Mountain-rescue and disaster teams need to find people at night, in rain, dust and deep cold, where a crewed helicopter is too slow or too dear to keep waiting. They need a search-and-rescue quadcopter that one person can carry from a vehicle and fly within minutes, together with the ground end of its long-range radio link.

The crew must see heat anywhere from the horizon to straight below, and have a separate low-light view ahead. Failure of one flight computer must not end the flight. The operator must be able to stop the motors from the ground unit, out of the rotors' reach. Crews keep their own 2.4 GHz hand transmitter and Wi-Fi screen. They also hang small loads of their own under the aircraft.

Landings are on rubble and often hard. Battery packs are changed outdoors by gloved hands. This is a premium product: reliability comes before price, but the small volume must not carry heavy tooling.

| Need | Target or limit |
|---|---|
| Volume | 20 a year |
| Width over turning rotor tips | 1.25 m at most |
| Height on the ground | 400 mm at most |
| Stowed, propellers off | within a 650 mm square |
| Take-off mass with payload | 4.2 kg at most |
| Payload | 0.3 kg, on four M3 screws in a 20 mm square |
| Hover on one pack, with payload | 12 min at least |
| Weather | IP54, down to −30 °C |
| Hard landing | level drop from 100 mm, no damage |
| Pack change | under 2 min, no tools |
| Ground unit, without aerial | 80 × 110 × 30 mm at most |
| Motor stop | drive cut within 0.5 s of pressing |

# The design

**What the loads are**

I budget 3.1 kg for the aircraft. Adding up the pieces may bring it to 3.4 kg, so with payload I size for 3.7 kg, or 36 N. Each rotor must then hover at 9.1 N. For gusts and climb I want nearly twice that at full throttle, so full thrust is set at 17 N a rotor: 68 / 36 = 1.9. At the motor's peak torque a rotor can briefly lift 24 N, and the arms are sized for that. An ordinary landing at 3 g puts about 100 N on the frame. The 100 mm drop is far worse: with the legs chosen below it puts 4 × 90 = 360 N on the aircraft, or 10 g on everything aboard.

**Rotors and the space they need**

I take stock 17-inch blades, 216 mm in radius, on motors 350 mm from the centre. Neighbouring axes are 350 × √2 = 495 mm apart, which leaves 63 mm between discs. Fifteen-inch blades would shorten each arm by about 36 mm, but hover power rises with the ratio of radii, 13%, and nearly two minutes of flight go.

Ideal hover power at 9.1 N over 0.147 m² is 46 W a rotor. At half that efficiency overall, four rotors draw about 365 W. Heaters and electronics add 30 W. A six-cell 6 Ah pack holds 133 Wh; 80% of it gives about 16 minutes.

Full thrust takes 0.4 N m at 4,400 rpm. A 340 rpm/V motor gives 60 / (2π × 340) = 0.028 N m/A, so it draws 14 A of its rated 20 A; the 0.56 N m peak takes the full 20 A. It drives directly, without a reducer. Its shaft turns in two sealed bearings, and a clip below them carries the lift.

The blades fold, so that one that strikes something can swing back. A 12 g blade with its mass about 0.1 m out pulls 0.012 × 0.1 × 461² = 255 N. The pivot is therefore held on both sides, between a milled aluminium holder and a cap. A wave washer of 30 N/mm, pressed from 1.1 to 0.8 mm, bears on each blade's root with 9 N, for light friction.

**Arms that stay put**

Folding arms would pack smaller, but each hinge adds play under the motor and a joint to seal. With propellers off, fixed arms already fit a square of 495 + 72 = 567 mm. So they are fixed.

Each arm is a 25 × 1 mm aluminium 6061 tube, with the speed controller's leads inside, out of the rain. At the tube's innermost bolt hole, 24 N × 226 mm over a section modulus of about 364 mm³ gives 15 MPa, or 45 at the hole's edge. 6061-T6 bears about 95 in fatigue, so strength is ample. Stiffness matters more: with 0.25 kg at its tip and 270 mm free, the tube swings at about 76 Hz, and the rotor at full thrust turns at 73 Hz. That needs a vibration test and well-balanced propellers. The tube also needs a thicker wall, to lift its swing clear of that speed yet keep it below the beat of the two blades in hover, about 100 Hz; how thick has to be settled by tapping a mounted arm, since the 76 Hz assume a rigid root, and it adds mass.

A milled clamp between the frame plates grips the tube. A printed sleeve outside, two root screws and a 7075 strap tie the arm to the body. If the clamp took nothing, thrust would pull 24 × 253 / 32 = 190 N on the two root screws.

**A body built round the battery**

The pack could come out at the top, but then the mast, lid and autopilots would have to move at each change. It goes in from below. Its corners reach 74.7 mm from the centre, so the hatch's mouth has a radius of 76 mm. The seal and cover screws outside it lead to a drum 194 mm across. Blade tips come no nearer the centre than 134 mm, and the arm ports end at 110 mm.

The pack rises between two guides onto a fixed 90 A socket, and two straps hold it. The hatch carries the thermal camera and the payload. Spring contacts feed the camera, so no lead ties the hatch to the aircraft. Four thumb screws, unevenly spaced, close it one way only.

Two 2 mm aluminium plates, 34 mm apart, carry most of the loads; the shell keeps weather out and takes the pull of the arms' root screws. Foam gaskets close against hard stops: 3 to 2 mm at the covers, 4 to 2.5 mm at the hatch, where the screws are further apart.

**Legs that give**

Legs under the motors would stand wider, but a 90 N landing force there bends the arm's root nearly four times as hard as thrust does. The legs therefore run from the lower plate to feet 227 mm out.

They are flat bars of glass-filled nylon, estimated to give 0.26 mm a newton. A 100 mm drop then puts about 90 N on each. The same bar in aluminium would be some ten times stiffer and triple the force. The worst section is the 15 × 8 mm tongue at the plate's edge: 90 × 138 / 160 = 78 MPa if the sleeve gives no help, in a material that bears about 100 when moist. Two screws through the hatch's mouth free a broken leg.

**Two flight computers, one set of motors**

Both autopilots sit in a heated box. Its 62 g on four 0.4 N/mm dampers swing at 26 Hz, about half the rotors' speed in hover. A changeover board passes the first one's commands until its heartbeat stops, then the second's until power is switched off. Each has its own 5 V regulator and its own battery measurement.

The signal from the ground radio's latching stop button must last a quarter of a second, so that a radio glitch can't drop the aircraft. It then blocks the throttles and opens the motor switch. A broken button lead stops nothing; I prefer that to a fall caused by a bad joint. So that a break is noticed before the stop is needed, a small current runs through the lead at all times: a resistor across the button's contacts feeds a like one at the modem. The level there is half at rest, full when the button is pressed and none when the lead is broken. The modems carry it to the changeover board; none warns the operator and bars take-off.

**Eyes, heat and leads**

The thermal camera tilts 90° on a waterproof servo that stalls at 0.22 N m, against 0.05 N m allowed for friction and its lead. The low-light camera looks out of the lid's hump. The satellite receiver and compass stand on a mast, away from the motor currents. A 15 W heater warms the pack and a 3 W one the autopilots.

Each potted speed controller presses through a soft pad on the aluminium motor plate, which takes its heat into the air below the rotor. Water that enters the pod drains through notches at its lower edge.

**Making twenty a year**

Moulds for this many shapes would never pay. Shells, sleeves and pods are sintered PA12: it keeps rain out better than a layered filament print, stays tough in the cold and needs no tool. Plates and straps are laser-cut, clamps, legs and blade holders milled, gaskets cut from sheet. Motors, controllers, blades, radios, cameras, pack and connectors are bought.

**Building and mending**

The lower deck goes into the hull first. Complete arms slide in from outside, then the upper deck closes the clamps. Boards, sensor box, belly, legs and lid follow; pack, hatch and propellers come last. Each propeller comes off by two hub screws.

**Check against the brief**

- Volume: met; no piece that we make needs a mould.
- Width over tips: met, 1,132 mm. Height: met, 353 mm to the receiver's top. Stowed: met, 567 mm square.
- Flying within minutes: not shown. The propellers' eight hub screws need threadlocker, which takes hours to set; a lock that holds at once has to replace it.
- Mass: not yet shown; 3.4 to 3.7 kg by estimate with payload but without the parachute and the thicker tubes; to be weighed with them.
- Payload: met, 0.3 kg on its own four M3 inserts in a 20 mm square behind the camera.
- Hover: about 16 minutes by estimate without the parachute. At 4.2 kg the rotors draw 365 × (4.2 / 3.7)^1.5 = 441 W, which leaves about 13.5 minutes; to be tested, above all with a cold pack. At 3,000 m thinner air cuts that to 11.8 minutes and full thrust to 1.2 times the weight; the buyer must name the greatest height before pack and rotors are settled.
- IP54 and −30 °C: to be tested. The lid has no screw under its hump, so the seal there is the first place to look. The heater lifts the pack only about 1 °C a minute, so packs must start warm. The ground unit's cell has no heater; common ones are rated to −20 °C, so it needs a low-temperature type.
- Hard landing: about 80 MPa in the leg with payload, 86 at 4.2 kg; to be tested, also cold, with an eye on the lower plate round the leg's screws. There is little left for a higher drop. At the bottom of this one the camera clears stones up to about 50 mm; whether rubble calls for longer legs is a question for the buyer.
- Pack change: no tools, four screws and two straps; the time is to be tested. The screw heads are 16 mm across, the widest that stay within the hatch's edge, since 8 mm would be small for gloves. Whether 16 mm is enough has to be tried with gloves before release.
- Ground unit: met, 68 × 96 × 25.3 mm over its stop button and screw heads.
- Motor stop: 0.25 s plus the link's delay; to be tested.
- Loss of one flight computer: the second takes over; to be tested in flight.
- Views: met, heat from the horizon to straight down, and a fixed low-light camera ahead.
- Radio: a 2.4 GHz receiver and a Wi-Fi bridge serve the crew's own sets; the range has to be agreed and worked out.
- Cost: not costed.

The power board, the changeover board, the pack and each rotor remain single points of failure. Doubling them costs mass; whether the buyer will risk an aircraft that way is still to be asked. It must not fall onto people, so it needs a parachute with its own battery and a trigger that also stops the rotors, so that they can't catch its lines. It must share the 0.5 kg left under the limit with the thicker tubes. Its opening height, and the leg load with it, have to be worked out. At 4.2 kg full thrust is 68 / 41.2 = 1.65 times the weight, no longer 1.9; whether that is enough in gusts has to be flown.

Open points, not yet in the model that follows:

- Parachute and tube wall: they hold up its release, for safety.
- A lock for the propellers' hub screws that holds at once, and a low-temperature cell for the ground unit: the brief can't be met without them.

design.py (build123d, millimetres) builds the pieces and their assembly, and ends with product, the parts list, where each made piece names the folder of its shop programs. Its other words: bodies: what moves as one, the first standing still; joins: how the copies of a body hold; joints: a tree, each at 0 in the pose drawn; stops: copies that meet at the end of a range; cables: drawn only; order: each copy with the way it comes from, and how far; show: about six seconds of the product at work; beside: lies by the product; yearly: how many are made in a year; spec: the ratings, loads, sizes and flows of such a product; drives: what moves each axis; tools: tool points with their payload; balances: it walks, flies, swims or balances. Part 1 of 4:

FILE: design.py
"""Weatherproof search-and-rescue quadcopter, with the ground end of its radio link."""
import math

from build123d import *


# Heights count from the plane of the arms. In the body's pieces x points to the nose and the arms lie on
# the diagonals; in an arm's pieces x points outward along the arm.
ARM_HEIGHT = 180
NOSE_ANGLE = 45
MOTOR_R = 350
ARM_ANGLES = (45, 135, 225, 315)  # from the nose: far, left, near, right
ROTOR_NAMES = ("far", "left", "near", "right")
ROTOR_ANGLES = (-4, 87, 4, 96)
ROTOR_HANDS = (-1, 1, -1, 1)  # 1 turns anticlockwise, seen from above
WALL = 1.8
FIT = 0.3  # play beside a printed face

# Screw holes
CLEAR_2, CLEAR_25, CLEAR_3, SNUG_25, SNUG_3 = 2.5, 2.9, 3.4, 2.7, 3.2
INSERT_25, INSERT_3, INSERT_DEPTH = 3.5, 4, 6.5
PILOT_22, PILOT_29 = 1.7, 2.3
CLINCH_HOLE = 4.2
PANEL_HOLE = 12.3  # M12 panel parts

# Hull
HULL_R, HULL_TOP, HULL_BOTTOM = 97, 34, -29.5
FLANGE_R, FLANGE_T = 90.5, 2.5
COVER_SCREW_R, COVER_SCREWS, BOSS_D, BOSS_H = 90, 12, 11, 8.5
PORT_X, PORT_W, PORT_TOP, PORT_BOTTOM = 110, 56, 26, -22
PORT_ROOT_X, PORT_ROOT_W = 81, 106
POCKET_W, POCKET_TOP = 52.4, 23.2
LUG_R, LUG_ANGLE, LUG_D = 85, 75, 7
PANEL_PAD_D, PANEL_IN, PANEL_OUT = 20, 94, 97.5
SWITCH_ANGLE = 90
KEY_ANGLE, KEY = 105, (1.8, 5, 5)  # a peg on each rim lets its cover sit one way only
GASKET_T, GASKET_GAP, COVER_LIP, COVER_STOP_D = 3, 2, 1.2, 6.4  # closed-cell foam, squeezed by a third against stops

# Lid and belly
COVER_RIM, COVER_FLAT_R, LID_H, BELLY_H = 4, 56, 28, 30.5
COVER_SEAT, COVER_SINK_D = 4.5, 6.2
COVER_HOLE = 3.6  # ISO 273 coarse, for the wide screw circles of the printed covers
HUMP_FROM, HUMP_X, HUMP_W, HUMP_CHAMFER, HUMP_FLOOR = 44, 104, 64, 4, 3.5
NIGHT_CAMERA_Z = 13.5
GROMMET_HOLE = 9  # passes a four-way plug
MAST_LEAD_AT = (80, -21)

# Battery hatch: the lower part of the belly's cone
HATCH_DROP, HATCH_R, HATCH_MOUTH_R, HATCH_SILL, HATCH_SPIGOT = 12, 82, 76, 4.5, (1.5, 5)
HATCH_GASKET_T, HATCH_GASKET_GAP = 4, 2.5  # soft foam, thick enough to follow the rim where it bows between the screws
HATCH_Z, HATCH_H = HULL_BOTTOM - HATCH_DROP, BELLY_H - HATCH_DROP
HATCH_SCREW_R, HATCH_SCREW_ANGLES = 74, (35, 142, 218, 325)  # uneven, so that it closes one way only
HATCH_EAR_D, HATCH_STOP_D, THUMB_HEAD, KEEPER = 12.5, 7.6, (16, 10), (5, 0.5)  # heads for gloves, out to the hatch's edge
CAMERA_LEAD_AT, SERVO_LEAD_AT, VENT_AT = (0, -33), (26, 39), (-32, 28)
PAYLOAD_X, PAYLOAD_GRID = -38, 20  # four M3, behind the camera's sweep
CONTACT, CONTACT_Y, CONTACT_Z, CONTACT_SCREW_X, CONTACT_EAR_T, CONTACT_PIN_L = (18, 8, 7), 50, -30, 12, 2, 1
CONTACT_POST_Z = CONTACT_Z - CONTACT_PIN_L - CONTACT[2]

# Frame
PLATE_R, PLATE_T, PLATE_GAP = 89, 2, 34
UPPER_Z, LOWER_Z = PLATE_GAP / 2, -PLATE_GAP / 2 - PLATE_T
DECK_Z = UPPER_Z + PLATE_T
CLAMP_X, CLAMP_T, CLAMP_W, CLAMP_BOLT_Y, CLAMP_SLIT = 76, 7, 41, 16.5, 0.6
CLAMP_SCREW_Y, CLAMP_THREAD_L, LEAD_IN = 10.5, 5.5, 0.5  # each half is screwed to its own plate
SIDE_LEAD_Y, SIDE_SLOT = 39.5, (22, 6)  # where leads pass beside the battery
SIDE_SLOT_SPOTS = [(0, -SIDE_LEAD_Y), (0, SIDE_LEAD_Y)]
BRACKET_SCREW_AT, BRACKET_BOSS, BRACKET_T, VANE_Y, VANE = (31.5, 53), (6, 9.5), 1.5, 57, (60, 1.2, 29)

# Arm
TUBE_D, TUBE_WALL, TUBE_FROM, TUBE_L = 25, 1, 67, 250
SOCKET_X, SOCKET_END, SOCKET_LOBE_R, SOCKET_LOBE_AT = HULL_R + GASKET_GAP, 108.5, 5.5, (104, -24.5)
SLEEVE_X = SOCKET_X + WALL
SLEEVE_W, SLEEVE_TOP, SLEEVE_BOTTOM, SLEEVE_CORNER = 42, 14.3, -25, 3
SLEEVE_TAPER_X, SLEEVE_ROUND_X, SLEEVE_END, SLEEVE_D = 111, 155, 178, 30
ROOT_SCREW_Y, ROOT_SCREW_Z, ROOT_SCREW_SEAT = 12, -21, 107.5  # driven from outside, beside the leg; they take the thrust's moment
ROOT_STOP_AT, ROOT_STOP_D = (18, 11), 5.4
CROSS_BOLT_X, CROSS_BOLT_SEAT = 165, 14.5
STRAP_FROM, STRAP_END, STRAP_W, STRAP_T = 80, 139, 10, 3
STRAP_Z = UPPER_Z - STRAP_T
STRAP_BOLT_X, STRAP_SCREW_XS, STRAP_EYE_XS = 84.5, (124, 133), (111, 117)
NUT_Z, NUT_TRAP = -13.8, 5.9
TUBE_BOLT_HOLE, TUBE_CHAMFER = 3.1, 0.5
POWER_WIRE, POWER_Y, SIGNAL_WIRE, SIGNAL_AT = 3.2, 7, 2, (6, 6.5)  # the power leads are double-insulated and lie wide of the bolts
PLUG_T, PLUG_IN, PLUG_GRIP, PLUG_HOLES = 2.5, 1, 0.7, 0.9  # two discs at a tube's root and one at its tip, oversize in its bore and undersize on the leads

# Leg: a centre line from the hull over the knee to the foot
LEG_W, LEG_T, LEG_FOOT_T, LEG_KNEE_R, LEG_ARMPIT_R = 15, 8, 5, 50, 9
KNEE, FOOT_X = (146, -65.5), 227
LEG_SLOPE, LEG_HEEL_X = 46, 108.5  # the thigh thickens toward the heel, where the moment is greatest
TONGUE_FROM, TONGUE_T, TONGUE_CHAMFER, LEG_SCREW_XS = 56, 8, 1, (60.5, 68.5)  # its screws lie in the hatch's mouth

# Pod, about the motor's axis
POD_D, POD_TOP, POD_BOTTOM, POD_CROWN, POD_CHAMFER = 72, 23, -20, (5, 3), 2
WELL_D, POD_SCREW_R, POD_SCREW_ANGLES, POD_SCREW_SEAT, POD_BOSS_D = 54, 30.5, (-90, 0, 90), 20, 7
NECK_D, NECK_X, NECK_SCREW_X, NECK_SEAT, NECK_COLLAR = 32, -62, -44, 15.7, (34, 2)
POD_SLIT = 0.6  # the halves close on the tube and on the motor plate, never on each other
EAR_X, EAR_Y, EAR_D, EAR_H, EAR_WASHER = -42, 18.5, 7.5, 6, (6.5, 0.5)
POD_LIP = (1.2, 2.5)
POD_VENTS, POD_VENT_W = 20, 5
MOTOR_PLATE_Z, MOTOR_PLATE_T, MOTOR_PLATE_R = 8, 2, 29
ESC_SIZE, PAD_T, PAD_GAP = (24, 44, 9), 3, 2.4
ESC_Z = MOTOR_PLATE_Z - PAD_GAP - ESC_SIZE[2]
PHASE_WIRE, PHASE_X, PHASE_YS = 2.8, 21, (-3.2, 0, 3.2)

# Motor: 4508 outrunner, four M3 on a 25 circle below, two M3 at 12 and a 4 pilot on the bell
MOTOR_Z, MOTOR_H, BELL_D, SHAFT_D = MOTOR_PLATE_Z + MOTOR_PLATE_T, 27, 52, 4
MOTOR_SCREW_R, HUB_SCREW_Y, SPOKES = 12.5, 6, 5
TEETH, MAGNETS, BEARING_ZS = 18, 24, (2, 13)

# Folding propeller, from the top of the bell
PROP_R, PROP_PITCH, PIVOT_X = 216, 165, 28.5
HOLDER_W, HOLDER_T, HOLDER_PAD, HOLDER_HUB_D, HOLDER_PILOT = 12, 3.5, 4.5, 20, 4
ROOT_R, ROOT_T, LUG_T, LUG_TOP = 7, 4, 2, 9
SHANK_X, SHANK = 17.5, (18, 12, 5.5)  # the raised pad where the root runs into the blade
LUG_X = PIVOT_X - ROOT_R - 0.1
BUSH_D, BUSH_L, BUSH_CHAMFER = 4.92, 5.8, 0.2
WASHER, WAVE_D, WAVE_T, WAVE_FREE = (5.3, 10), 9.8, 0.2, 1.1
CAP_T, CAP_BOSS, CAP_BOSS_D, CAP_NOTCH_D = 2.5, 4.5, 9, 6.5
CAP_POCKET_D, CAP_POCKET = 10.2, 0.55  # holds the wave washer; its rim stands clear of a wet blade and stops a rocking one
BLADE_Z = HOLDER_PAD + 1
# radius, leading edge and trailing edge across the blade, height of the leading edge over the root's underside, thickness
BLADE_ROWS = [(52, 12.5, -18, 3.8, 3.6), (62, 13.5, -23, 4.4, 3.3), (78, 13, -23, 4.3, 3), (100, 12, -21.5, 3.9, 2.7),
              (137, 10, -18, 3.1, 2.3), (180, 8, -13, 2, 1.7), (208, 6.5, -9.5, 1, 1.3), (PROP_R, 5.5, -8, 0.7, 1.1)]

# Mast, from the top of the lid
MAST_X, MAST_SCREW_R, MAST_FOOT_T, MAST_FOOT_R, MAST_FOOT_W = 79, 14, 3, 21, 9
MAST_SOCKET_H, MAST_SOCKET_D, MAST_NECK_D, MAST_NECK_H, MAST_TIP_D, MAST_TAPER_H = 37, 13.5, 11, 5, 9, 14
ROD_D, ROD_L, ROD_SEAT, ROD_BORE = 4, 66, 12, 4.1
MAST_CAP_H, MAST_CAP_D, MAST_CAP_T, MAST_CAP_CONE, MAST_CAP_STEM, MAST_CAP_SEAT = 14, 24, 2, 12, (6.5, 3), 10
MAST_FOOT_SINK, MAST_THREAD_L = 6.8, 7
# A peg, three pins and two screws clock the compass to the nose
MAST_PEG_R, MAST_PEG_D, MAST_PIN, FOOT_PIN_R, FOOT_PIN_DEPTH, PIN_FROM_END = 8.5, 2.5, (1.5, 8), 3.8, 6, 4
PUCK_SCREW_R, PUCK_SCREW_ANGLES, PUCK_SCREW_HOLE, PUCK_THREAD_L = 9, (-70, 70), 2.2, 5
ROD_Z = MAST_FOOT_T + MAST_SOCKET_H - ROD_SEAT
MAST_CAP_Z = ROD_Z + ROD_L - MAST_CAP_SEAT
PUCK_D, PUCK_H, TIE_Z = 54, 13, 63

# Battery and electronics
PACK, PACK_CORNER, PACK_HANDLE = (140, 62, 48), 6, (8, 50, 13)
FOAM_T, FOAM_GAP, HEATER_T = 3, 2, 0.5
PACK_TOP = UPPER_Z - FOAM_GAP - HEATER_T
PACK_Z = PACK_TOP - PACK[2]
PACK_PAD, PACK_PAD_X = (120, 55), 7
GUIDE_T, GUIDE_SHOULDER, GUIDE_PLAY, GUIDE_L, GUIDE_H, GUIDE_DROP, GUIDE_SCREW_AT = 1.5, 2, 0.6, 16, 25, 3, (76.5, 9)  # the play lets the pack's plug find its socket
GUIDE_OUT = GUIDE_PLAY + GUIDE_T
PACK_MARGIN = GUIDE_OUT + 0.2  # of the lower plate's window
BELT_X, BELT_W, BELT_T, BELT_WEB = 24, 16, 1.2, 4
BOARD_T, STANDOFF_H = 1.6, 6
BOARD_Z = UPPER_Z + STANDOFF_H
BOARD_TOP = BOARD_Z + BOARD_T
POWER_BOARD_AF, POWER_BOARD_HOLES, POWER_TAIL_HOLE = 72, (24, 60), (-69, 16.5)
SPINE_FROM, SPINE_TO, SPINE_W = -74, 37, 42
XT30_X, XT30_PIN_Y = 27, 2.5  # its pins
XT90_X, XT90, XT90_PIN_Y, XT90_PIN_D, XT90_KEY_X, XT90_KEY_D, XT90_GRIP = -59.5, (21, 10, 21), 5.45, 4.5, 2.5, 1, 10  # it hangs under the board, and the pack rises onto it
XT90_TURN = -90  # its bevelled end is minus, as on every AMASS XT plug, and lies over the board's ground pin
SWAP_BOARD, SWAP_BOARD_X, SWAP_HOLE_XS, SWAP_HOLE_Y = (42, 64), 62, (53, 76.5), 19.3
CORE_PITCH, HEADER_H, PLUG_NOSE, PLUG_BACK = 1.25, 4.1, 2.5, 3.2  # JST GH
SWAP_REAR_X, SWAP_FRONT_X, SWAP_SIDE_Y, SWAP_SIDE_XS, SOCKET_STEP = 44.8, 79, 28.2, (54.5, 66.6, 77.5), 7.2
# ways, x, y and turn of each board's sockets
POWER_SOCKETS = {"supply A": (4, 32, -13, 270), "supply B": (4, 32, 13, 270), "link out": (6, 32, 0, 270),
                 **{name: (2, -70, k * SOCKET_STEP, 90) for k, name in enumerate(("sensor heater", "battery heater", "power switch"), -1)}}
SWAP_SOCKETS = {"signals A": (15, SWAP_REAR_X, -18, 90), "signals B": (15, SWAP_REAR_X, 18, 90), "link in": (6, SWAP_REAR_X, 0, 90),
                **{f"{name} throttle": (2, SWAP_FRONT_X, k * SOCKET_STEP, 270) for name, k in zip(ROTOR_NAMES, (0.5, 1.5, -1.5, -0.5))},
                **{name: (ways, x, SWAP_SIDE_Y, 0) for name, ways, x in zip(("video", "hatch", "satellite"), (6, 6, 4), SWAP_SIDE_XS)},
                **{name: (ways, x, -SWAP_SIDE_Y, 180) for name, ways, x in zip(("modem", "night camera", "command"), (6, 6, 4), SWAP_SIDE_XS)}}
PILOT, PILOT_Y, PILOT_PORT_YS, PILOT_PORT_Z = (38, 43, 12), 22.5, (-12, 4.5), 8
BOX_ROOM, BOX_WALL, BOX_Z = (PILOT[0] + 2 * FIT, 2 * (PILOT_Y + FIT) + PILOT[1], 15), 1.5, 38
SPREADER, HEATER_LEAD_Y = (31, 86, 0.5), -SOCKET_STEP
BOX_FLANGE, BOX_SCREW_AT, BOX_WINDOW_W, LINER_T = 58, (22, 48.5), 35, 3
DAMPER_GRID, DAMPER_D, DAMPER_WALL, DAMPER_END = (34, 105), 13, 0.6, (7, 5)
PILOT_Z = BOX_Z + BOX_WALL + SPREADER[2] + HEATER_T
MODEM, MODEM_Y, MODEM_PORT_AT = (57, 30, 12), -61, (25.5, 8)
VIDEO, VIDEO_Y, VIDEO_PORT_Y = (36, 22, 9), 57, -5
RECEIVER, RECEIVER_Y = (27, 14, 7), -72
MODEM_AERIAL, VIDEO_AERIAL, VIDEO_AERIAL_X, AERIAL_Z = (56, 12, 0.6), (30, 12, 0.6), -14, -41

# Camera mount, about its tilt axis
TILT_Z, FORK_T, FORK_SCREWS = -83, 3, (34, 22)
HEAD_FRONT, HEAD_BACK, HEAD_W, HEAD_H, HEAD_COVER_T, HEAD_SCREW = 13, -12, 35, 27, 2, (14.3, 8)
CORE, CORE_FRONT, LENS_D, TRUNNION_D, TRUNNION_BORE, TRUNNION_L = (18, 22, 22), 11, 13, 12, 8, 5
CORE_PAD, CORE_PAD_X = (20, 20), CORE_FRONT - CORE[0] - FOAM_GAP
IDLE_CHEEK_Y, SERVO_CHEEK_Y = -18, 25
SERVO, SERVO_OFFSET, SERVO_SCREWS, SERVO_HUB, HUB_SEAT_Y = (23, 12), 5.5, 28, (7, 5), 13.2

# Ground radio
GROUND_AT, GROUND, GROUND_CORNER, GROUND_COVER_T, GROUND_SCREW_IN = (66.5, -152), (68, 96, 18), 6, 2.4, 5.5
PADDLE, PADDLE_LEAN, GROUND_SINK = (31, 6, 23), 35, 1.2
GROUND_WALL, GROUND_FLOOR, GROUND_BOSS_R, GROUND_STOP_R, GROUND_LIP = 3.2, 1.6, 5.4, 3, 0.9
GROUND_SEAL_T, GROUND_SEAL_GAP = 1.5, 1
CELL, CELL_Y, CHARGER, CHARGER_X = (44, 34, 10), -27, (11, 20, 4), 17
GROUND_MODEM, GROUND_MODEM_Y, GROUND_MODEM_Z, GROUND_VIDEO, GROUND_VIDEO_X = (57, 30, 8), 6.5, 7.2, (28, 23, 4), -9
GROUND_AERIAL, GROUND_AERIAL_Y = (14, 11, 0.6), 28.5
GROUND_SWITCH_AT, STOP_AT, CHARGE_AT = (0, 27.5), (-17, 31.5), (17, 31.5)  # in the back

ON_FLOOR = (Align.CENTER, Align.CENTER, Align.MIN)
HANGING = (Align.CENTER, Align.CENTER, Align.MAX)
CUT = Mode.SUBTRACT


def level(z):
    return Plane.XY.offset(z)


def across(x):
    """The plane square to x; its sketch has y to the right and z up."""
    return Plane.YZ.offset(x)


def side(y):
    """The plane square to y; its sketch has x to the right and z up, and extrudes toward -y."""
    return Plane.XZ.offset(-y)


def polar(r, angle):
    return (r * math.cos(math.radians(angle)), r * math.sin(math.radians(angle)))


def on_arms(x, *ys):
    """Points x out along each arm and y beside it, in the body's plan."""
    return [(polar(x, a)[0] - polar(y, a)[1], polar(x, a)[1] + polar(y, a)[0]) for a in ARM_ANGLES for y in ys]


def grid(width, depth):
    return [(i * width / 2, j * depth / 2) for i in (-1, 1) for j in (-1, 1)]


def rounds(plane, points, d, depth, mode=Mode.ADD):
    """Round bosses or holes, from a plane along its normal."""
    with BuildSketch(plane) as circles:
        with Locations(*points):
            Circle(d / 2)
    extrude(circles.sketch, amount=depth, dir=plane.z_dir, mode=mode)


def pad(plane, centre, width, height, depth, corner=0, mode=Mode.ADD):
    """A rectangular pad or pocket, from a plane along its normal."""
    with BuildSketch(plane) as outline:
        with Locations(centre):
            RectangleRounded(width, height, corner) if corner else Rectangle(width, height)
    extrude(outline.sketch, amount=depth, dir=plane.z_dir, mode=mode)


def turned(profile, mode=Mode.ADD):
    """A profile of (radius, z), revolved about z."""
    with BuildSketch(Plane.XZ) as half:
        Polygon(*profile, align=None)
    revolve(half.sketch, Axis.Z, mode=mode)


def lead_in(plane, d, size=LEAD_IN):
    """A chamfer on the mouth of a bore whose plane's normal points into the piece."""
    with Locations(plane):
        Cone(d / 2 + size, d / 2, size, align=ON_FLOOR, mode=CUT)


AXIS = [(0, 0)]
COVER_SCREW_SPOTS = [polar(COVER_SCREW_R, 360 / COVER_SCREWS * k) for k in range(COVER_SCREWS)]
LID_SCREW_SPOTS = COVER_SCREW_SPOTS[1:]  # the hump covers the first
LUG_SPOTS = [polar(LUG_R, LUG_ANGLE + 90 * k) for k in range(4)]
MAST_SCREW_SPOTS = [polar(MAST_SCREW_R, a) for a in ARM_ANGLES]
POD_SCREW_SPOTS = [polar(POD_SCREW_R, a) for a in POD_SCREW_ANGLES]
EAR_SPOTS = [(EAR_X, -EAR_Y), (EAR_X, EAR_Y)]
MOTOR_SCREW_SPOTS = [polar(MOTOR_SCREW_R, 90 * k) for k in range(4)]
PIVOT_SPOTS = [(PIVOT_X, 0), (-PIVOT_X, 0)]
HUB_SCREW_SPOTS = [(0, HUB_SCREW_Y), (0, -HUB_SCREW_Y)]
ROOT_SCREW_SPOTS = [(-ROOT_SCREW_Y, ROOT_SCREW_Z), (ROOT_SCREW_Y, ROOT_SCREW_Z)]
ROOT_STOP_SPOTS = ROOT_SCREW_SPOTS + [(j * ROOT_STOP_AT[0], ROOT_STOP_AT[1]) for j in (-1, 1)]
SWAP_HOLE_SPOTS = [(x, j * SWAP_HOLE_Y) for x in SWAP_HOLE_XS for j in (-1, 1)]
POWER_HOLE_SPOTS = grid(*POWER_BOARD_HOLES) + [(POWER_TAIL_HOLE[0], j * POWER_TAIL_HOLE[1]) for j in (-1, 1)]
STANDOFF_SPOTS = POWER_HOLE_SPOTS + SWAP_HOLE_SPOTS
BOX_SCREW_SPOTS = [spot for j in (-1, 1) for spot in ((j * BOX_SCREW_AT[0], 0), (0, j * BOX_SCREW_AT[1]))]
CLAMP_BOLT_SPOTS, CLAMP_SCREW_SPOTS = (on_arms(CLAMP_X, -y, y) for y in (CLAMP_BOLT_Y, CLAMP_SCREW_Y))
HATCH_SCREW_SPOTS = [polar(HATCH_SCREW_R, a) for a in HATCH_SCREW_ANGLES]
PAYLOAD_SPOTS = [(PAYLOAD_X + x, y) for x, y in grid(PAYLOAD_GRID, PAYLOAD_GRID)]
CONTACT_SCREW_SPOTS = [(i * CONTACT_SCREW_X, CONTACT_Y) for i in (-1, 1)]
GUIDE_SCREW_SPOTS, BRACKET_SCREW_SPOTS = (grid(2 * x, 2 * y) for x, y in (GUIDE_SCREW_AT, BRACKET_SCREW_AT))
PUCK_SCREW_SPOTS = [polar(PUCK_SCREW_R, a) for a in PUCK_SCREW_ANGLES]
MAST_PEG_AT, FOOT_PIN_AT = polar(MAST_PEG_R, ARM_ANGLES[0]), polar(FOOT_PIN_R, ARM_ANGLES[2])
SOCKET_PIN_Z, CAP_PIN_Z = MAST_SOCKET_H - ROD_SEAT + PIN_FROM_END, MAST_CAP_SEAT - PIN_FROM_END
ROD_PIN_ZS = (PIN_FROM_END, ROD_L - PIN_FROM_END)
HEAD_SCREW_SPOTS = [HEAD_SCREW, (-HEAD_SCREW[0], -HEAD_SCREW[1])]
SERVO_SCREW_SPOTS = [(SERVO_OFFSET + i * SERVO_SCREWS / 2, 0) for i in (-1, 1)]
GROUND_SCREW_SPOTS = grid(GROUND[0] - 2 * GROUND_SCREW_IN, GROUND[1] - 2 * GROUND_SCREW_IN)
# the sockets of the bought modules, each about its module's origin
PILOT_PORTS = {name: (Plane((PILOT[0] / 2, y, PILOT_PORT_Z), x_dir=(0, 1, 0), z_dir=(1, 0, 0)), ways) for name, y, ways in zip(("supply", "signals"), PILOT_PORT_YS, (4, 15))}
MODEM_PORT = (Plane((*MODEM_PORT_AT, MODEM[2]), x_dir=(0, 1, 0)), 6)
VIDEO_PORT = (Plane((VIDEO[0] / 2, VIDEO_PORT_Y, VIDEO[2] / 2), x_dir=(0, 1, 0), z_dir=(1, 0, 0)), 6)
CONTACT_PORTS = {name: Plane((i * 4, -CONTACT[1] / 2, -CONTACT[2] / 2), x_dir=(1, 0, 0), z_dir=(0, -1, 0)) for name, i in (("thermal camera", -1), ("tilt servo", 1))}
BELLY_Z = HULL_BOTTOM - BELLY_H
LID_Z = HULL_TOP + LID_H


# ---------------------------------------------------------------- shell

def root_openings(play, spots=(), d=0):
    """What passes from an arm into the hull: tube, strap, leg tongue and the round holes; a negative play hugs them."""
    with BuildSketch() as openings:
        Circle(TUBE_D / 2 + play)
        with Locations((0, STRAP_Z + STRAP_T / 2)):
            Rectangle(STRAP_W + 2 * play, STRAP_T + 2 * play)
        if play > 0:  # no sliver between tube and strap
            Rectangle(STRAP_W + 2 * play, STRAP_Z, align=(Align.CENTER, Align.MIN))
        with Locations((0, LOWER_Z - TONGUE_T / 2)):
            Rectangle(LEG_W + 2 * play, TONGUE_T + 2 * play)
        if spots:
            with Locations(*spots):
                Circle(d / 2)
    return openings.sketch


def cover_key(play):
    """The outline of the peg on the hull's rims; with play, of its notch in cover and gasket."""
    with BuildSketch() as key:
        with PolarLocations(FLANGE_R + KEY[0] / 2, 1, KEY_ANGLE):
            Rectangle(KEY[0] + 2 * play, KEY[1] + 2 * play)
    return key.sketch


def make_hull():
    height, inner = HULL_TOP - HULL_BOTTOM, HULL_R - WALL
    with BuildPart() as port:  # the wedge round an arm's root
        with BuildSketch(across(PORT_ROOT_X)):
            with Locations((0, (HULL_TOP + HULL_BOTTOM) / 2)):
                Rectangle(PORT_ROOT_W, height)
        with BuildSketch(across(PORT_X)):
            with Locations((0, (PORT_TOP + PORT_BOTTOM) / 2)):
                Rectangle(PORT_W, PORT_TOP - PORT_BOTTOM)
        loft(ruled=True)
        pad(across(HULL_R), (0, (POCKET_TOP + HULL_BOTTOM) / 2), POCKET_W, POCKET_TOP - HULL_BOTTOM, -8)
    with BuildPart() as port_room:  # hollow flanks
        flank, rise = POCKET_W / 2 + WALL, (PORT_ROOT_W - PORT_W) / 2 / (PORT_X - PORT_ROOT_X)
        tip = PORT_X - WALL * math.hypot(1, rise) / rise - (flank - PORT_W / 2) / rise
        with BuildSketch(level(PORT_BOTTOM + WALL)):
            Polygon((PORT_ROOT_X, flank), (tip, flank), (PORT_ROOT_X, flank + (tip - PORT_ROOT_X) * rise), align=None)
            mirror(about=Plane.XZ)
        extrude(amount=PORT_TOP - PORT_BOTTOM - 2 * WALL)
    with BuildPart() as port_cut:
        pad(across(HULL_R), (0, POCKET_TOP - height / 2), POCKET_W, height, PORT_X, corner=3)
        extrude(across(HULL_R + 1) * root_openings(FIT), amount=-12)
        rounds(across(HULL_R), ROOT_SCREW_SPOTS, INSERT_3, -INSERT_DEPTH)
    with BuildPart() as root_bosses:  # blind, so that the root screws need no seal
        rounds(across(HULL_R - 0.5), ROOT_SCREW_SPOTS, 7.6, -INSERT_DEPTH - 0.5)
    with BuildPart() as hull:
        rounds(level(HULL_BOTTOM), AXIS, 2 * HULL_R, height)
        with PolarLocations(0, 4, ARM_ANGLES[0]):
            add(port.part)
        rounds(level(HULL_BOTTOM), AXIS, 2 * FLANGE_R, height, CUT)
        rounds(level(HULL_BOTTOM + FLANGE_T), AXIS, 2 * inner, height - 2 * FLANGE_T, CUT)
        with PolarLocations(0, 4, ARM_ANGLES[0]):
            add(port_room.part, mode=CUT)
            add(root_bosses.part)
        rounds(level(HULL_TOP), COVER_SCREW_SPOTS, BOSS_D, -BOSS_H)
        rounds(level(HULL_BOTTOM), COVER_SCREW_SPOTS, BOSS_D, BOSS_H)
        with BuildSketch(level(-UPPER_Z)):  # posts between the frame plates
            with PolarLocations(LUG_R, 4, LUG_ANGLE):
                Circle(LUG_D / 2)
                Rectangle(HULL_R + 0.5 - LUG_R, 2, align=(Align.MIN, Align.CENTER))
        extrude(amount=PLATE_GAP)
        seat = Plane((*polar(PANEL_IN, SWITCH_ANGLE), 0), z_dir=(*polar(1, SWITCH_ANGLE), 0))  # of the power switch
        rounds(seat, AXIS, PANEL_PAD_D, PANEL_OUT - PANEL_IN)
        rounds(seat, AXIS, PANEL_HOLE, PANEL_OUT - PANEL_IN, CUT)
        for z, way in ((HULL_TOP, 1), (HULL_BOTTOM, -1)):
            extrude(level(z) * cover_key(0), amount=way * KEY[2], taper=4)
        with PolarLocations(0, 4, ARM_ANGLES[0]):
            add(port_cut.part, mode=CUT)
        rounds(level(HULL_TOP), LID_SCREW_SPOTS, INSERT_3, -INSERT_DEPTH, CUT)
        rounds(level(HULL_BOTTOM), COVER_SCREW_SPOTS, INSERT_3, INSERT_DEPTH, CUT)
        rounds(level(UPPER_Z), LUG_SPOTS, PILOT_29, -10, CUT)
        rounds(level(-UPPER_Z), LUG_SPOTS, PILOT_29, 10, CUT)
    return hull.part


def cover_skin(height, way):
    """The flat-topped cone of lid (way 1) or belly (way -1), from its joint face."""
    with BuildPart() as skin:
        turned([(0, 0), (HULL_R, 0), (HULL_R, way * COVER_RIM), (COVER_FLAT_R, way * height), (0, way * height)])
    return skin.part


def cover_room(height, way):
    """Its inside, with the gasket's recess, the screw bosses and their stops left standing."""
    slope = (height - COVER_RIM) / (HULL_R - COVER_FLAT_R)
    drop = WALL * math.hypot(1, slope)
    eaves = COVER_RIM + (HULL_R - FLANGE_R) * slope - drop
    with BuildPart() as room:
        turned([(0, way * GASKET_GAP), (FLANGE_R, way * GASKET_GAP), (FLANGE_R, way * eaves),
                (COVER_FLAT_R - (drop - WALL) / slope, way * (height - WALL)), (0, way * (height - WALL))])
        rounds(Plane.XY, COVER_SCREW_SPOTS, BOSS_D, way * height, CUT)
        rounds(Plane.XY, AXIS, 2 * (HULL_R - COVER_LIP), way * GASKET_GAP)
        rounds(Plane.XY, COVER_SCREW_SPOTS, COVER_STOP_D, way * GASKET_GAP, CUT)
        extrude(cover_key(FIT), amount=way * (KEY[2] + FIT))
    return room.part


def hump_section(inset, floor):
    with BuildSketch() as section:
        with Locations((0, floor)):
            Rectangle(HUMP_W - 2 * inset, LID_H - inset - floor, align=(Align.CENTER, Align.MIN))
        chamfer(section.vertices().group_by(Axis.Y)[-1], HUMP_CHAMFER - 0.6 * inset)
    return section.sketch


def make_lid():
    mast_screws = [(MAST_X + x, y) for x, y in MAST_SCREW_SPOTS]
    with BuildPart() as lid:
        add(cover_skin(LID_H, 1))
        extrude(across(HUMP_FROM) * hump_section(0, 0), amount=HUMP_X - HUMP_FROM)
        add(cover_room(LID_H, 1), mode=CUT)
        extrude(across(HUMP_FROM) * hump_section(WALL, HUMP_FLOOR), amount=HUMP_X - WALL - HUMP_FROM, mode=CUT)
        for x in sorted({round(x) for x, _ in mast_screws}):  # ribs under the mast
            extrude(across(x) * hump_section(WALL / 2, LID_H - INSERT_DEPTH - 0.5), amount=1, both=True)
        rounds(level(LID_H), mast_screws, 8, -INSERT_DEPTH - 1.5)
        rounds(level(LID_H), mast_screws, INSERT_3, -INSERT_DEPTH, CUT)
        rounds(level(LID_H), [(MAST_X + MAST_PEG_AT[0], MAST_PEG_AT[1])], MAST_PEG_D, MAST_FOOT_T - 0.5)
        rounds(level(LID_H), [MAST_LEAD_AT], GROMMET_HOLE, -WALL, CUT)
        rounds(across(HUMP_X), [(0, NIGHT_CAMERA_Z)], PANEL_HOLE, -WALL, CUT)
        rounds(Plane.XY, LID_SCREW_SPOTS, COVER_HOLE, COVER_SEAT, CUT)
        rounds(level(COVER_SEAT), LID_SCREW_SPOTS, COVER_SINK_D, 10, CUT)
    return lid.part


def make_belly():
    with BuildPart() as belly:
        add(cover_skin(BELLY_H, -1))
        add(cover_room(BELLY_H, -1), mode=CUT)
        mouth = level(-HATCH_DROP)  # the hatch's mouth: sill, ears, and the gasket's recess with its stops
        split(bisect_by=mouth, keep=Keep.TOP)
        with BuildSketch(mouth):
            Circle(HATCH_R + 1.8)
            Circle(HATCH_MOUTH_R, mode=CUT)
            with Locations(*HATCH_SCREW_SPOTS):
                Circle(HATCH_EAR_D / 2)
        extrude(amount=HATCH_GASKET_GAP + HATCH_SILL)
        rounds(mouth, HATCH_SCREW_SPOTS, 8, INSERT_DEPTH + 1.5)
        with BuildSketch(mouth):
            Circle(HATCH_R - COVER_LIP)
            with Locations(*HATCH_SCREW_SPOTS):
                Circle(HATCH_STOP_D / 2, mode=CUT)
        extrude(amount=HATCH_GASKET_GAP, mode=CUT)
        rounds(mouth, HATCH_SCREW_SPOTS, INSERT_3, INSERT_DEPTH, CUT)
        rounds(Plane.XY, COVER_SCREW_SPOTS, COVER_HOLE, -COVER_SEAT, CUT)
        rounds(level(-COVER_SEAT), COVER_SCREW_SPOTS, COVER_SINK_D, -10, CUT)
    return belly.part


def make_hatch():
    slope = (BELLY_H - COVER_RIM) / (HULL_R - COVER_FLAT_R)
    drop, rim = WALL * math.hypot(1, slope), (HATCH_R - COVER_FLAT_R) * slope - HATCH_H
    outer, inner, rise = HATCH_MOUTH_R - FIT, HATCH_MOUTH_R - FIT - HATCH_SPIGOT[0], HATCH_SPIGOT[1]
    bottom, floor, inserts = level(-HATCH_H), level(WALL - HATCH_H), grid(*FORK_SCREWS) + PAYLOAD_SPOTS
    with BuildPart() as room:
        turned([(0, WALL - HATCH_H), (COVER_FLAT_R - (drop - WALL) / slope, WALL - HATCH_H), (inner, (inner - COVER_FLAT_R) * slope + drop - HATCH_H), (inner, rise), (0, rise)])
        rounds(Plane.XY, HATCH_SCREW_SPOTS, THUMB_HEAD[0] + 0.8 + 2 * WALL, -HATCH_H, CUT)  # walls round the heads' pockets
    with BuildPart() as hatch:
        turned([(0, -HATCH_H), (COVER_FLAT_R, -HATCH_H), (HATCH_R, rim), (HATCH_R, 0), (outer, 0), (outer, rise - 1), (outer - LEAD_IN, rise), (0, rise)])
        add(room.part, mode=CUT)
        rounds(Plane.XY, HATCH_SCREW_SPOTS, HATCH_EAR_D + 2 * FIT, rise, CUT)
        rounds(floor, inserts, 8, INSERT_DEPTH + 1.2 - WALL)
        rounds(bottom, inserts, INSERT_3, INSERT_DEPTH, CUT)
        post = CONTACT_POST_Z - BELLY_Z - WALL  # the posts of the spring contacts, and their web
        rounds(floor, CONTACT_SCREW_SPOTS, 6, post)
        pad(floor, (0, CONTACT_Y), 2 * CONTACT_SCREW_X, 1.2, post - 2)
        rounds(floor.offset(post), CONTACT_SCREW_SPOTS, PILOT_22, -9, CUT)
        rounds(bottom, [CAMERA_LEAD_AT, SERVO_LEAD_AT], GROMMET_HOLE, WALL, CUT)
        rounds(bottom, [VENT_AT], PANEL_HOLE, WALL, CUT)
        rounds(Plane.XY, HATCH_SCREW_SPOTS, COVER_HOLE, -COVER_SEAT, CUT)
        rounds(Plane.XY, HATCH_SCREW_SPOTS, KEEPER[0] + 0.6, -KEEPER[1] - FIT, CUT)
        rounds(level(-COVER_SEAT), HATCH_SCREW_SPOTS, THUMB_HEAD[0] + 0.8, -HATCH_H, CUT)
    return hatch.part


def make_hatch_gasket():
    with BuildPart() as gasket:
        with BuildSketch():
            Circle(HATCH_R - COVER_LIP - 0.2)
            Circle(HATCH_MOUTH_R + FIT, mode=CUT)
            with Locations(*HATCH_SCREW_SPOTS):
                Circle(HATCH_EAR_D / 2)
                Circle(HATCH_STOP_D / 2 + 0.3, mode=CUT)
        extrude(amount=HATCH_GASKET_T)
    return gasket.part


def make_cover_gasket():
    with BuildPart() as gasket:
        with BuildSketch():
            Circle(HULL_R - COVER_LIP - 0.2)
            Circle(FLANGE_R + 0.5, mode=CUT)
            with Locations(*COVER_SCREW_SPOTS):
                Circle(BOSS_D / 2)
                Circle(COVER_STOP_D / 2 + 0.3, mode=CUT)
            add(cover_key(FIT), mode=CUT)
        extrude(amount=GASKET_T)
    return gasket.part


# ---------------------------------------------------------------- frame

def plate_blank():
    """The disc that both frame plates share: notched to pass the hull's bosses, with clamp and post holes."""
    with BuildSketch() as blank:
        Circle(PLATE_R)
        with Locations(*COVER_SCREW_SPOTS):
            Circle(BOSS_D / 2 + 0.7, mode=CUT)
        with Locations(*LUG_SPOTS, *CLAMP_BOLT_SPOTS):
            Circle(CLEAR_3 / 2, mode=CUT)
        with Locations(*CLAMP_SCREW_SPOTS):
            Circle(SNUG_25 / 2, mode=CUT)
    return blank.sketch


def make_upper_plate():
    with BuildPart() as plate:
        with BuildSketch():
            add(plate_blank())
            with Locations(*on_arms(STRAP_BOLT_X, 0), *grid(*DAMPER_GRID)):
                Circle(CLEAR_3 / 2, mode=CUT)
            with Locations(*STANDOFF_SPOTS):
                Circle(CLINCH_HOLE / 2, mode=CUT)
            with GridLocations(78, PACK[1] + 23, 2, 2):  # arm and radio leads
                RectangleRounded(33, 23, 3, mode=CUT)
            with GridLocations(0, 92, 1, 2):
                RectangleRounded(20, 20, 4, mode=CUT)
            with Locations((0, 70.5)):  # the power switch's lead
                RectangleRounded(50, 15, 7, mode=CUT)
            RectangleRounded(84, 44, 6, mode=CUT)
            with Locations((XT90_X, 0)):  # the battery's socket
                RectangleRounded(XT90[1] + 3, XT90[0] + 3, 2, mode=CUT)
            with Locations((SWAP_BOARD_X + 3, 0)):
                RectangleRounded(18, 30, 4, mode=CUT)
        extrude(amount=PLATE_T)
    return plate.part


def make_lower_plate():
    with BuildPart() as plate:
        with BuildSketch():
            add(plate_blank())
            RectangleRounded(PACK[0] + 2 * PACK_MARGIN, PACK[1] + 2 * PACK_MARGIN, PACK_CORNER + PACK_MARGIN, mode=CUT)
            with GridLocations(2 * BELT_X, PACK[1] + 2 * (PACK_MARGIN + BELT_WEB + 1), 2, 2):  # battery straps
                SlotOverall(BELT_W + 2, 2, mode=CUT)
            with Locations(*GUIDE_SCREW_SPOTS, *BRACKET_SCREW_SPOTS):
                Circle(CLEAR_2 / 2, mode=CUT)
            with Locations(*on_arms(LEG_SCREW_XS[0], 0), *on_arms(LEG_SCREW_XS[1], 0)):
                Circle(CLINCH_HOLE / 2, mode=CUT)
            with Locations(*SIDE_SLOT_SPOTS):
                SlotOverall(*SIDE_SLOT, mode=CUT)
            with Locations((0, MODEM_Y)):
                RectangleRounded(40, 18, 4, mode=CUT)
            with Locations((0, 74)):
                SlotOverall(36, 10, mode=CUT)
        extrude(amount=PLATE_T)
    return plate.part


def make_tube_clamp():
    with BuildPart() as clamp:
        with BuildSketch():
            with Locations((0, CLAMP_SLIT / 2)):
                Rectangle(CLAMP_W, (PLATE_GAP - CLAMP_SLIT) / 2, align=(Align.CENTER, Align.MIN))
            Circle(TUBE_D / 2, mode=CUT)
        extrude(amount=CLAMP_T)
        rounds(side(UPPER_Z), [(-CLAMP_BOLT_Y, CLAMP_T / 2), (CLAMP_BOLT_Y, CLAMP_T / 2)], CLEAR_3, UPPER_Z, CUT)
        screws = [(j * CLAMP_SCREW_Y, CLAMP_T / 2) for j in (-1, 1)]
        rounds(side(UPPER_Z), screws, 2.5, CLAMP_THREAD_L, CUT)  # M2.5
        rounds(side(UPPER_Z), screws, 2.05, CLAMP_THREAD_L + 1.5, CUT)
        lead_in(Plane((0, 0, CLAMP_T), z_dir=(0, 0, -1)), TUBE_D)
    return clamp.part


def make_antenna_bracket():  # hangs under the lower plate; the port one also carries the hatch's contacts
    x, y = BRACKET_SCREW_AT
    screws, back, front = [(-x, y), (x, y)], VANE_Y + VANE[1], CONTACT_Y - BRACKET_BOSS[0] / 2 - 0.5
    with BuildPart() as bracket:
        pad(Plane.XY, (0, (back + front) / 2), 2 * x, back - front, -BRACKET_T)
        pad(Plane.XY, (0, VANE_Y + VANE[1] / 2), *VANE[:2], -VANE[2])
        rounds(Plane.XY, screws, BRACKET_BOSS[0], -BRACKET_BOSS[1])
        rounds(Plane.XY, CONTACT_SCREW_SPOTS, BRACKET_BOSS[0], CONTACT_Z + CONTACT_EAR_T - LOWER_Z)
        rounds(Plane.XY, screws + CONTACT_SCREW_SPOTS, PILOT_22, -VANE[2], CUT)
    return bracket.part


# ---------------------------------------------------------------- arm

def make_root_gasket():
    top = POCKET_TOP - 1
    with BuildPart() as gasket:
        with BuildSketch():
            with Locations((0, (top + HULL_BOTTOM) / 2)):
                RectangleRounded(POCKET_W - 2, top - HULL_BOTTOM, 3)
            add(root_openings(-FIT, ROOT_STOP_SPOTS, ROOT_STOP_D + 0.2), mode=CUT)
        extrude(amount=GASKET_T)
    return gasket.part


def make_arm_socket():
    width, top, depth = POCKET_W - 2 * FIT, POCKET_TOP - FIT, SOCKET_END - SOCKET_X
    with BuildPart() as socket:
        with BuildSketch(Plane.YZ) as outline:
            with Locations((0, (top + HULL_BOTTOM) / 2)):
                Rectangle(width, top - HULL_BOTTOM)
            fillet(outline.vertices().group_by(Axis.Y)[-1], 4)
        extrude(amount=depth)
        fillet(socket.edges().group_by(Axis.X)[-1].filter_by_position(Axis.Z, HULL_BOTTOM + 1, top), 2)
        rounds(side(width / 2 - 0.3), [(SOCKET_LOBE_AT[0] - SOCKET_X, SOCKET_LOBE_AT[1])], 2 * SOCKET_LOBE_R, width - 0.6)
        pad(across(WALL), (0, UPPER_Z + FIT - 30), SLEEVE_W + 2 * FIT, 60, 20, corner=1, mode=CUT)
        pad(Plane.YZ, (0, HULL_BOTTOM - 5), SLEEVE_W + 2 * FIT, 10, WALL, mode=CUT)
        rounds(Plane.YZ, ROOT_STOP_SPOTS, ROOT_STOP_D, -GASKET_GAP)  # the gasket's stops
        extrude(across(-GASKET_GAP) * root_openings(FIT, ROOT_SCREW_SPOTS, CLEAR_3), amount=GASKET_GAP + WALL, mode=CUT)
    return socket.part


def sleeve_section(x, blend, inset=0):
    """The sleeve's outline at x, from its square root (blend 0) to its round end (blend 1)."""
    half, top, low, r = SLEEVE_W / 2 - inset, SLEEVE_TOP - inset, SLEEVE_BOTTOM + inset, SLEEVE_CORNER
    corners = [(half - r, top - r), (r - half, top - r), (r - half, low + r), (half - r, low + r)]
    square, round_ = [], []
    for k, (y, z) in enumerate(corners):
        square += [Vector(y, z) + Vector(polar(r, 90 * k + a)) for a in (0, 45, 90)]
        following = Vector(corners[(k + 1) % 4]) + Vector(polar(r, 90 * k + 90))
        square.append((square[-1] + following) / 2)
        round_ += [Vector(polar(SLEEVE_D / 2 - inset, 90 * k + a)) for a in (20, 45, 70, 90)]
    points = [a + (b - a) * blend for a, b in zip(square, round_)]
    with BuildSketch(across(x - SLEEVE_X)) as section:
        with BuildLine():
            for k in range(0, 16, 2):
                a, b, c = points[k], points[k + 1], points[(k + 2) % 16]
                Line(a, c) if blend == 0 and k % 4 else ThreePointArc(a, b, c)
        make_face()
    return section.sketch


def make_root_sleeve():
    length, hollow_end = SLEEVE_END - SLEEVE_X, 131
    bolt, strap_screws = [(CROSS_BOLT_X - SLEEVE_X, 0)], [(x - SLEEVE_X, 0) for x in STRAP_SCREW_XS]
    with BuildPart() as hollow:
        blend = (hollow_end - SLEEVE_TAPER_X) / (SLEEVE_ROUND_X - SLEEVE_TAPER_X)
        loft([sleeve_section(SLEEVE_X, 0, WALL), sleeve_section(SLEEVE_TAPER_X, 0, WALL), sleeve_section(hollow_end, blend, WALL)], ruled=True)
        rounds(Plane.YZ, AXIS, TUBE_D + 2 * WALL, length, CUT)
        pad(Plane.YZ, (0, 12), SLEEVE_W, 20, length, mode=CUT)
        pad(Plane.YZ, (0, -20), LEG_W + 2 * (FIT + WALL), 40, length, mode=CUT)
        pad(Plane.YZ, (0, ROOT_SCREW_Z), SLEEVE_W, 9, length, mode=CUT)
    with BuildPart() as sleeve:
        loft([sleeve_section(SLEEVE_X, 0), sleeve_section(SLEEVE_TAPER_X, 0), sleeve_section(SLEEVE_ROUND_X, 1)], ruled=True)
        extrude(sleeve_section(SLEEVE_ROUND_X, 1), amount=SLEEVE_END - SLEEVE_ROUND_X)
        pad(Plane.YZ, (0, STRAP_Z + STRAP_T / 2), STRAP_W + 2 * FIT, STRAP_T, STRAP_END + FIT - SLEEVE_X, mode=CUT)  # the strap's seat
        rounds(Plane.YZ, AXIS, TUBE_D + FIT, length, CUT)
        lead_in(Plane((length, 0, 0), z_dir=(-1, 0, 0)), TUBE_D + FIT)
        add(hollow.part, mode=CUT)
        pad(Plane.YZ, (0, LOWER_Z + FIT - 5), LEG_W + 2 * FIT, 10, length, mode=CUT)  # the leg slides out along this channel
        rounds(Plane.YZ, ROOT_SCREW_SPOTS, CLEAR_3, length, CUT)
        with BuildSketch(across(ROOT_SCREW_SEAT - SLEEVE_X)):  # the root screws' seats, open below for the driver
            with Locations(*ROOT_SCREW_SPOTS):
                Circle(COVER_SINK_D / 2)
                Rectangle(COVER_SINK_D, 5, align=(Align.CENTER, Align.MAX))
        extrude(amount=length, mode=CUT)
        rounds(level(-SLEEVE_D), bolt + strap_screws, CLEAR_3, 2 * SLEEVE_D, CUT)
        with BuildSketch(level(NUT_Z)):  # nut traps
            with Locations(*strap_screws):
                RegularPolygon(NUT_TRAP / 2, 6, major_radius=False)
        extrude(amount=SLEEVE_BOTTOM, mode=CUT)
        for way in (1, -1):
            rounds(level(way * CROSS_BOLT_SEAT), bolt, 8, way * 2, CUT)
    return sleeve.part


def make_root_strap():
    with BuildPart() as strap:
        with BuildSketch():
            with Locations(((STRAP_END - STRAP_FROM) / 2, 0)):
                RectangleRounded(STRAP_END - STRAP_FROM, STRAP_W, 2)
            with Locations(*[(x - STRAP_FROM, 0) for x in STRAP_SCREW_XS]):
                Circle(CLEAR_3 / 2, mode=CUT)
            with Locations(*[(x - STRAP_FROM, 0) for x in STRAP_EYE_XS]):
                Circle(STRAP_T / 2, mode=CUT)
            with Locations((STRAP_BOLT_X - STRAP_FROM, 0)):
                Circle(3 / 2, mode=CUT)  # M3
        extrude(amount=STRAP_T)
    return strap.part


TUBE_BOLT_XS = [x - TUBE_FROM for x in (*STRAP_SCREW_XS, CROSS_BOLT_X, MOTOR_R + NECK_SCREW_X)]


def make_arm_tube():
    with BuildPart() as tube:
        rounds(Plane.YZ, AXIS, TUBE_D, TUBE_L)
        chamfer(tube.edges().sort_by(Axis.X)[0], TUBE_CHAMFER)
        rounds(Plane.YZ, AXIS, TUBE_D - 2 * TUBE_WALL, TUBE_L, CUT)
        rounds(level(-TUBE_D), [(x, 0) for x in TUBE_BOLT_XS], TUBE_BOLT_HOLE, 2 * TUBE_D, CUT)
    return tube.part


def make_tube_plug():
    with BuildPart() as plug:
        with BuildSketch():
            Circle(TUBE_D / 2 - TUBE_WALL + PLUG_GRIP)
            with GridLocations(2 * POWER_Y, 0, 2, 1):
                Circle(PLUG_HOLES * POWER_WIRE / 2, mode=CUT)
            with Locations(SIGNAL_AT):
                Circle(PLUG_HOLES * SIGNAL_WIRE / 2, mode=CUT)
        extrude(amount=PLUG_T)
    return plug.part


def make_leg():
    knee, foot = Vector(KNEE[0] - SLEEVE_X, KNEE[1]), Vector(FOOT_X - SLEEVE_X, LEG_FOOT_T / 2 - ARM_HEIGHT)
    thigh, shin = Vector(polar(1, -LEG_SLOPE)), (foot - knee).normalized()
    over_shin = Vector(-shin.Y, shin.X)
    over_knee = (Vector(-thigh.Y, thigh.X) + over_shin).normalized() * LEG_T / 2
    outer, inner, back, sole = knee + over_knee, knee - over_knee, TONGUE_FROM - SLEEVE_X, LOWER_Z - TONGUE_T
    heel, armpit = Vector(LEG_HEEL_X - SLEEVE_X, LOWER_Z), inner + thigh * (sole - inner.Y) / thigh.Y
    with BuildPart() as leg:
        with BuildSketch() as outline:
            with BuildLine():
                run = Polyline(foot + over_shin * LEG_FOOT_T / 2, outer, heel, (back, LOWER_Z), (back, sole), armpit, inner, foot - over_shin * LEG_FOOT_T / 2)
                ThreePointArc(run @ 1, foot + shin * LEG_FOOT_T / 2, run @ 0)
            make_face()
            fillet(outline.vertices().sort_by_distance(knee)[:2], LEG_KNEE_R)
            fillet(outline.vertices().sort_by_distance(armpit)[0], LEG_ARMPIT_R)
            chamfer(outline.vertices().group_by(Axis.X)[0], TONGUE_CHAMFER)
        extrude(amount=LEG_W / 2, both=True)
        rounds(side(LOWER_Z), [(x - SLEEVE_X, 0) for x in LEG_SCREW_XS], CLEAR_3, TONGUE_T, CUT)
    return leg.part


# ---------------------------------------------------------------- pod

def pod_skin(way):
    """The upper (way 1) or lower (way -1) half of a pod, with its neck and ears."""
    r = POD_D / 2
    rim = [(r, POD_TOP - POD_CROWN[1]), (r - POD_CROWN[0], POD_TOP), (0, POD_TOP)] if way > 0 else [(r, POD_BOTTOM + POD_CHAMFER), (r - POD_CHAMFER, POD_BOTTOM), (0, POD_BOTTOM)]
    with BuildPart() as neck:
        rounds(across(NECK_X), AXIS, NECK_D, -NECK_X - WELL_D / 2)
        rounds(across(NECK_X), AXIS, *NECK_COLLAR)
        with BuildSketch(level(-EAR_H)):
            with Locations((EAR_X, 0)):
                SlotCenterToCenter(2 * EAR_Y, EAR_D, rotation=90)
            with Locations((EAR_X, 0)):
                Rectangle(15, 2 * EAR_Y + EAR_D, align=(Align.MIN, Align.CENTER))
        extrude(amount=2 * EAR_H)
    with BuildPart() as skin:
        turned([(0, 0), (r, 0), *rim])
        add(neck.part)
        split(bisect_by=level(way * POD_SLIT / 2), keep=Keep.TOP if way > 0 else Keep.BOTTOM)
    return skin.part

def make_pod_top():
    inner, well, roof = POD_D / 2 - WALL, WELL_D / 2, POD_TOP - WALL
    with BuildPart() as pod:
        add(pod_skin(1))
        turned([(0, 0), (inner, 0), (inner, roof - 2), (inner - 3.5, roof), (well + 1.2, roof), (well + 1.2, MOTOR_Z), (well, MOTOR_Z), (well, POD_TOP), (0, POD_TOP)], CUT)
        rounds(level(MOTOR_Z), POD_SCREW_SPOTS, 2 * (POD_SCREW_R - well) - 0.4, POD_SCREW_SEAT - MOTOR_Z)
        rounds(across(NECK_X), AXIS, TUBE_D, TUBE_FROM + TUBE_L - MOTOR_R - NECK_X + 3, CUT)
        rounds(level(MOTOR_Z), POD_SCREW_SPOTS, CLEAR_25, POD_TOP, CUT)
        rounds(level(POD_SCREW_SEAT), POD_SCREW_SPOTS, 5, POD_TOP, CUT)
        rounds(Plane.XY, EAR_SPOTS, CLEAR_25, EAR_H, CUT)
        rounds(Plane.XY, [(NECK_SCREW_X, 0)], SNUG_3, NECK_D, CUT)
        rounds(level(NECK_SEAT), [(NECK_SCREW_X, 0)], 6.5, 2, CUT)
    return pod.part


def make_pod_base():
    inner, floor = POD_D / 2 - WALL, POD_BOTTOM + 1.4
    with BuildPart() as pod:
        add(pod_skin(-1))
        turned([(0, 0), (inner, 0), (inner, floor + 1.5), (inner - 1.5, floor), (0, floor)], CUT)
        lip = inner - FIT - POD_LIP[0]  # a spigot for the top
        turned([(lip, -1.5), (inner, -3), (inner, -POD_SLIT / 2), (inner - FIT, -POD_SLIT / 2), (inner - FIT, POD_LIP[1] - LEAD_IN), (inner - FIT - LEAD_IN, POD_LIP[1]), (lip, POD_LIP[1])])
        with BuildSketch(level(floor)):  # posts under the motor plate
            with Locations(*POD_SCREW_SPOTS):
                Circle(POD_BOSS_D / 2 - 0.1)
        extrude(amount=MOTOR_PLATE_Z - floor)
        with BuildSketch(level(floor)):
            with PolarLocations(POD_SCREW_R + 3.3, 3, -90, 270):
                Rectangle(2, 2)
        extrude(amount=-floor - POD_SLIT / 2)
        with BuildSketch(level(floor)):  # cradle of the speed controller
            with GridLocations(0, 30, 1, 2):
                Rectangle(ESC_SIZE[0] + 4, 1.5)
            Rectangle(1.5, ESC_SIZE[1] + 4)
        extrude(amount=ESC_Z + 2 - floor)
        pad(level(ESC_Z), (0, 0), ESC_SIZE[0] + FIT, ESC_SIZE[1] + FIT, 2, mode=CUT)
        rounds(across(NECK_X), AXIS, TUBE_D, TUBE_FROM + TUBE_L - MOTOR_R - NECK_X + 3, CUT)
        pad(across(NECK_X), (0, POD_LIP[1] / 2), TUBE_D, POD_LIP[1], TUBE_FROM + TUBE_L - MOTOR_R - NECK_X + 3, mode=CUT)
        rounds(Plane.XY, [(NECK_SCREW_X, 0)], SNUG_3, -NECK_D, CUT)
        with BuildSketch(level(NUT_Z)):  # the neck bolt's nut
            with Locations((NECK_SCREW_X, 0)):
                RegularPolygon(NUT_TRAP / 2, 6, major_radius=False)
        extrude(amount=-NECK_D / 2, mode=CUT)
        rounds(level(MOTOR_PLATE_Z), POD_SCREW_SPOTS, INSERT_25, -6, CUT)
        rounds(Plane.XY, EAR_SPOTS, CLEAR_25, -EAR_H, CUT)
        rounds(level(-EAR_H), EAR_SPOTS, INSERT_25, 4, CUT)  # set from below, so that the screw draws them into the ear
        with BuildSketch(level(POD_BOTTOM)):  # vents, which also drain it
            with PolarLocations(POD_D / 2 - 1.5, POD_VENTS, 180 / POD_VENTS):
                Rectangle(5, POD_VENT_W)
        extrude(amount=POD_CHAMFER + 0.2, mode=CUT)
    return pod.part


def make_motor_plate():
    with BuildPart() as plate:
        with BuildSketch():
            Circle(MOTOR_PLATE_R)
            with PolarLocations(POD_SCREW_R - 3, 3, POD_SCREW_ANGLES[0], 270):
                SlotCenterToCenter(6, 6.6)
            with Locations(*POD_SCREW_SPOTS):
                Circle(CLEAR_25 / 2, mode=CUT)
            with Locations(*MOTOR_SCREW_SPOTS):
                Circle(CLEAR_3 / 2, mode=CUT)
            with GridLocations(2 * PHASE_X + 1, 0, 2, 1):  # phase leads and cooling air
                SlotOverall(22, 7, rotation=90, mode=CUT)
            Circle(5, mode=CUT)
        extrude(amount=MOTOR_PLATE_T)
    return plate.part


def make_thermal_pad():
    with BuildPart() as sheet:
        with BuildSketch():
            RectangleRounded(ESC_SIZE[0], ESC_SIZE[1], 2)
            with Locations(*MOTOR_SCREW_SPOTS):
                Circle(3.3, mode=CUT)
        extrude(amount=PAD_T)
    return sheet.part


# ---------------------------------------------------------------- motor, bought as one unit

def make_motor_base():
    with BuildPart() as base:
        turned([(4.5, 0), (16, 0), (16, 4), (6.5, 4), (6.5, 17), (4.5, 17), (4.5, BEARING_ZS[1]), (3.8, BEARING_ZS[1]), (3.8, BEARING_ZS[0] + 4), (4.5, BEARING_ZS[0] + 4)])
        rounds(Plane.XY, MOTOR_SCREW_SPOTS, 3, 4, CUT)
    return base.part


def make_motor_stator():
    with BuildPart() as stack:
        with BuildSketch(level(7)):
            Circle(22.5)
            Circle(21.3, mode=CUT)
            with PolarLocations(22, TEETH, 180 / TEETH):
                Rectangle(3, 1.6, mode=CUT)
            with PolarLocations(16.5, TEETH):
                Rectangle(10.5, 2.4)
            Circle(12.5)
            Circle(6.5, mode=CUT)
        extrude(amount=8)
    return stack.part


def make_motor_winding():
    with BuildPart() as coil:
        with BuildSketch(across(13.3).shift_origin((13.3, 0, 11))):
            SlotOverall(11.4, 4.2, rotation=90)
        with BuildSketch(across(21).shift_origin((21, 0, 11))):
            SlotOverall(13.4, 6.6, rotation=90)
        loft(ruled=True)
        pad(across(13), (0, 11), 2.4, 8, 9, mode=CUT)
    with BuildPart() as winding:
        with PolarLocations(0, TEETH):
            add(coil.part)
        turned([(18, 4.2), (22, 4.2), (22, 5.6), (18, 5.6)])  # the links between the coils
    return winding.part


def make_motor_magnet_ring():
    with BuildPart() as ring:
        turned([(24.6, 5), (BELL_D / 2, 5), (BELL_D / 2, 17.5), (24.6, 17.5)])
        with BuildSketch(level(6.5)):
            with PolarLocations(23.9, MAGNETS):
                Rectangle(2, 4.6)
        extrude(amount=9)
    return ring.part
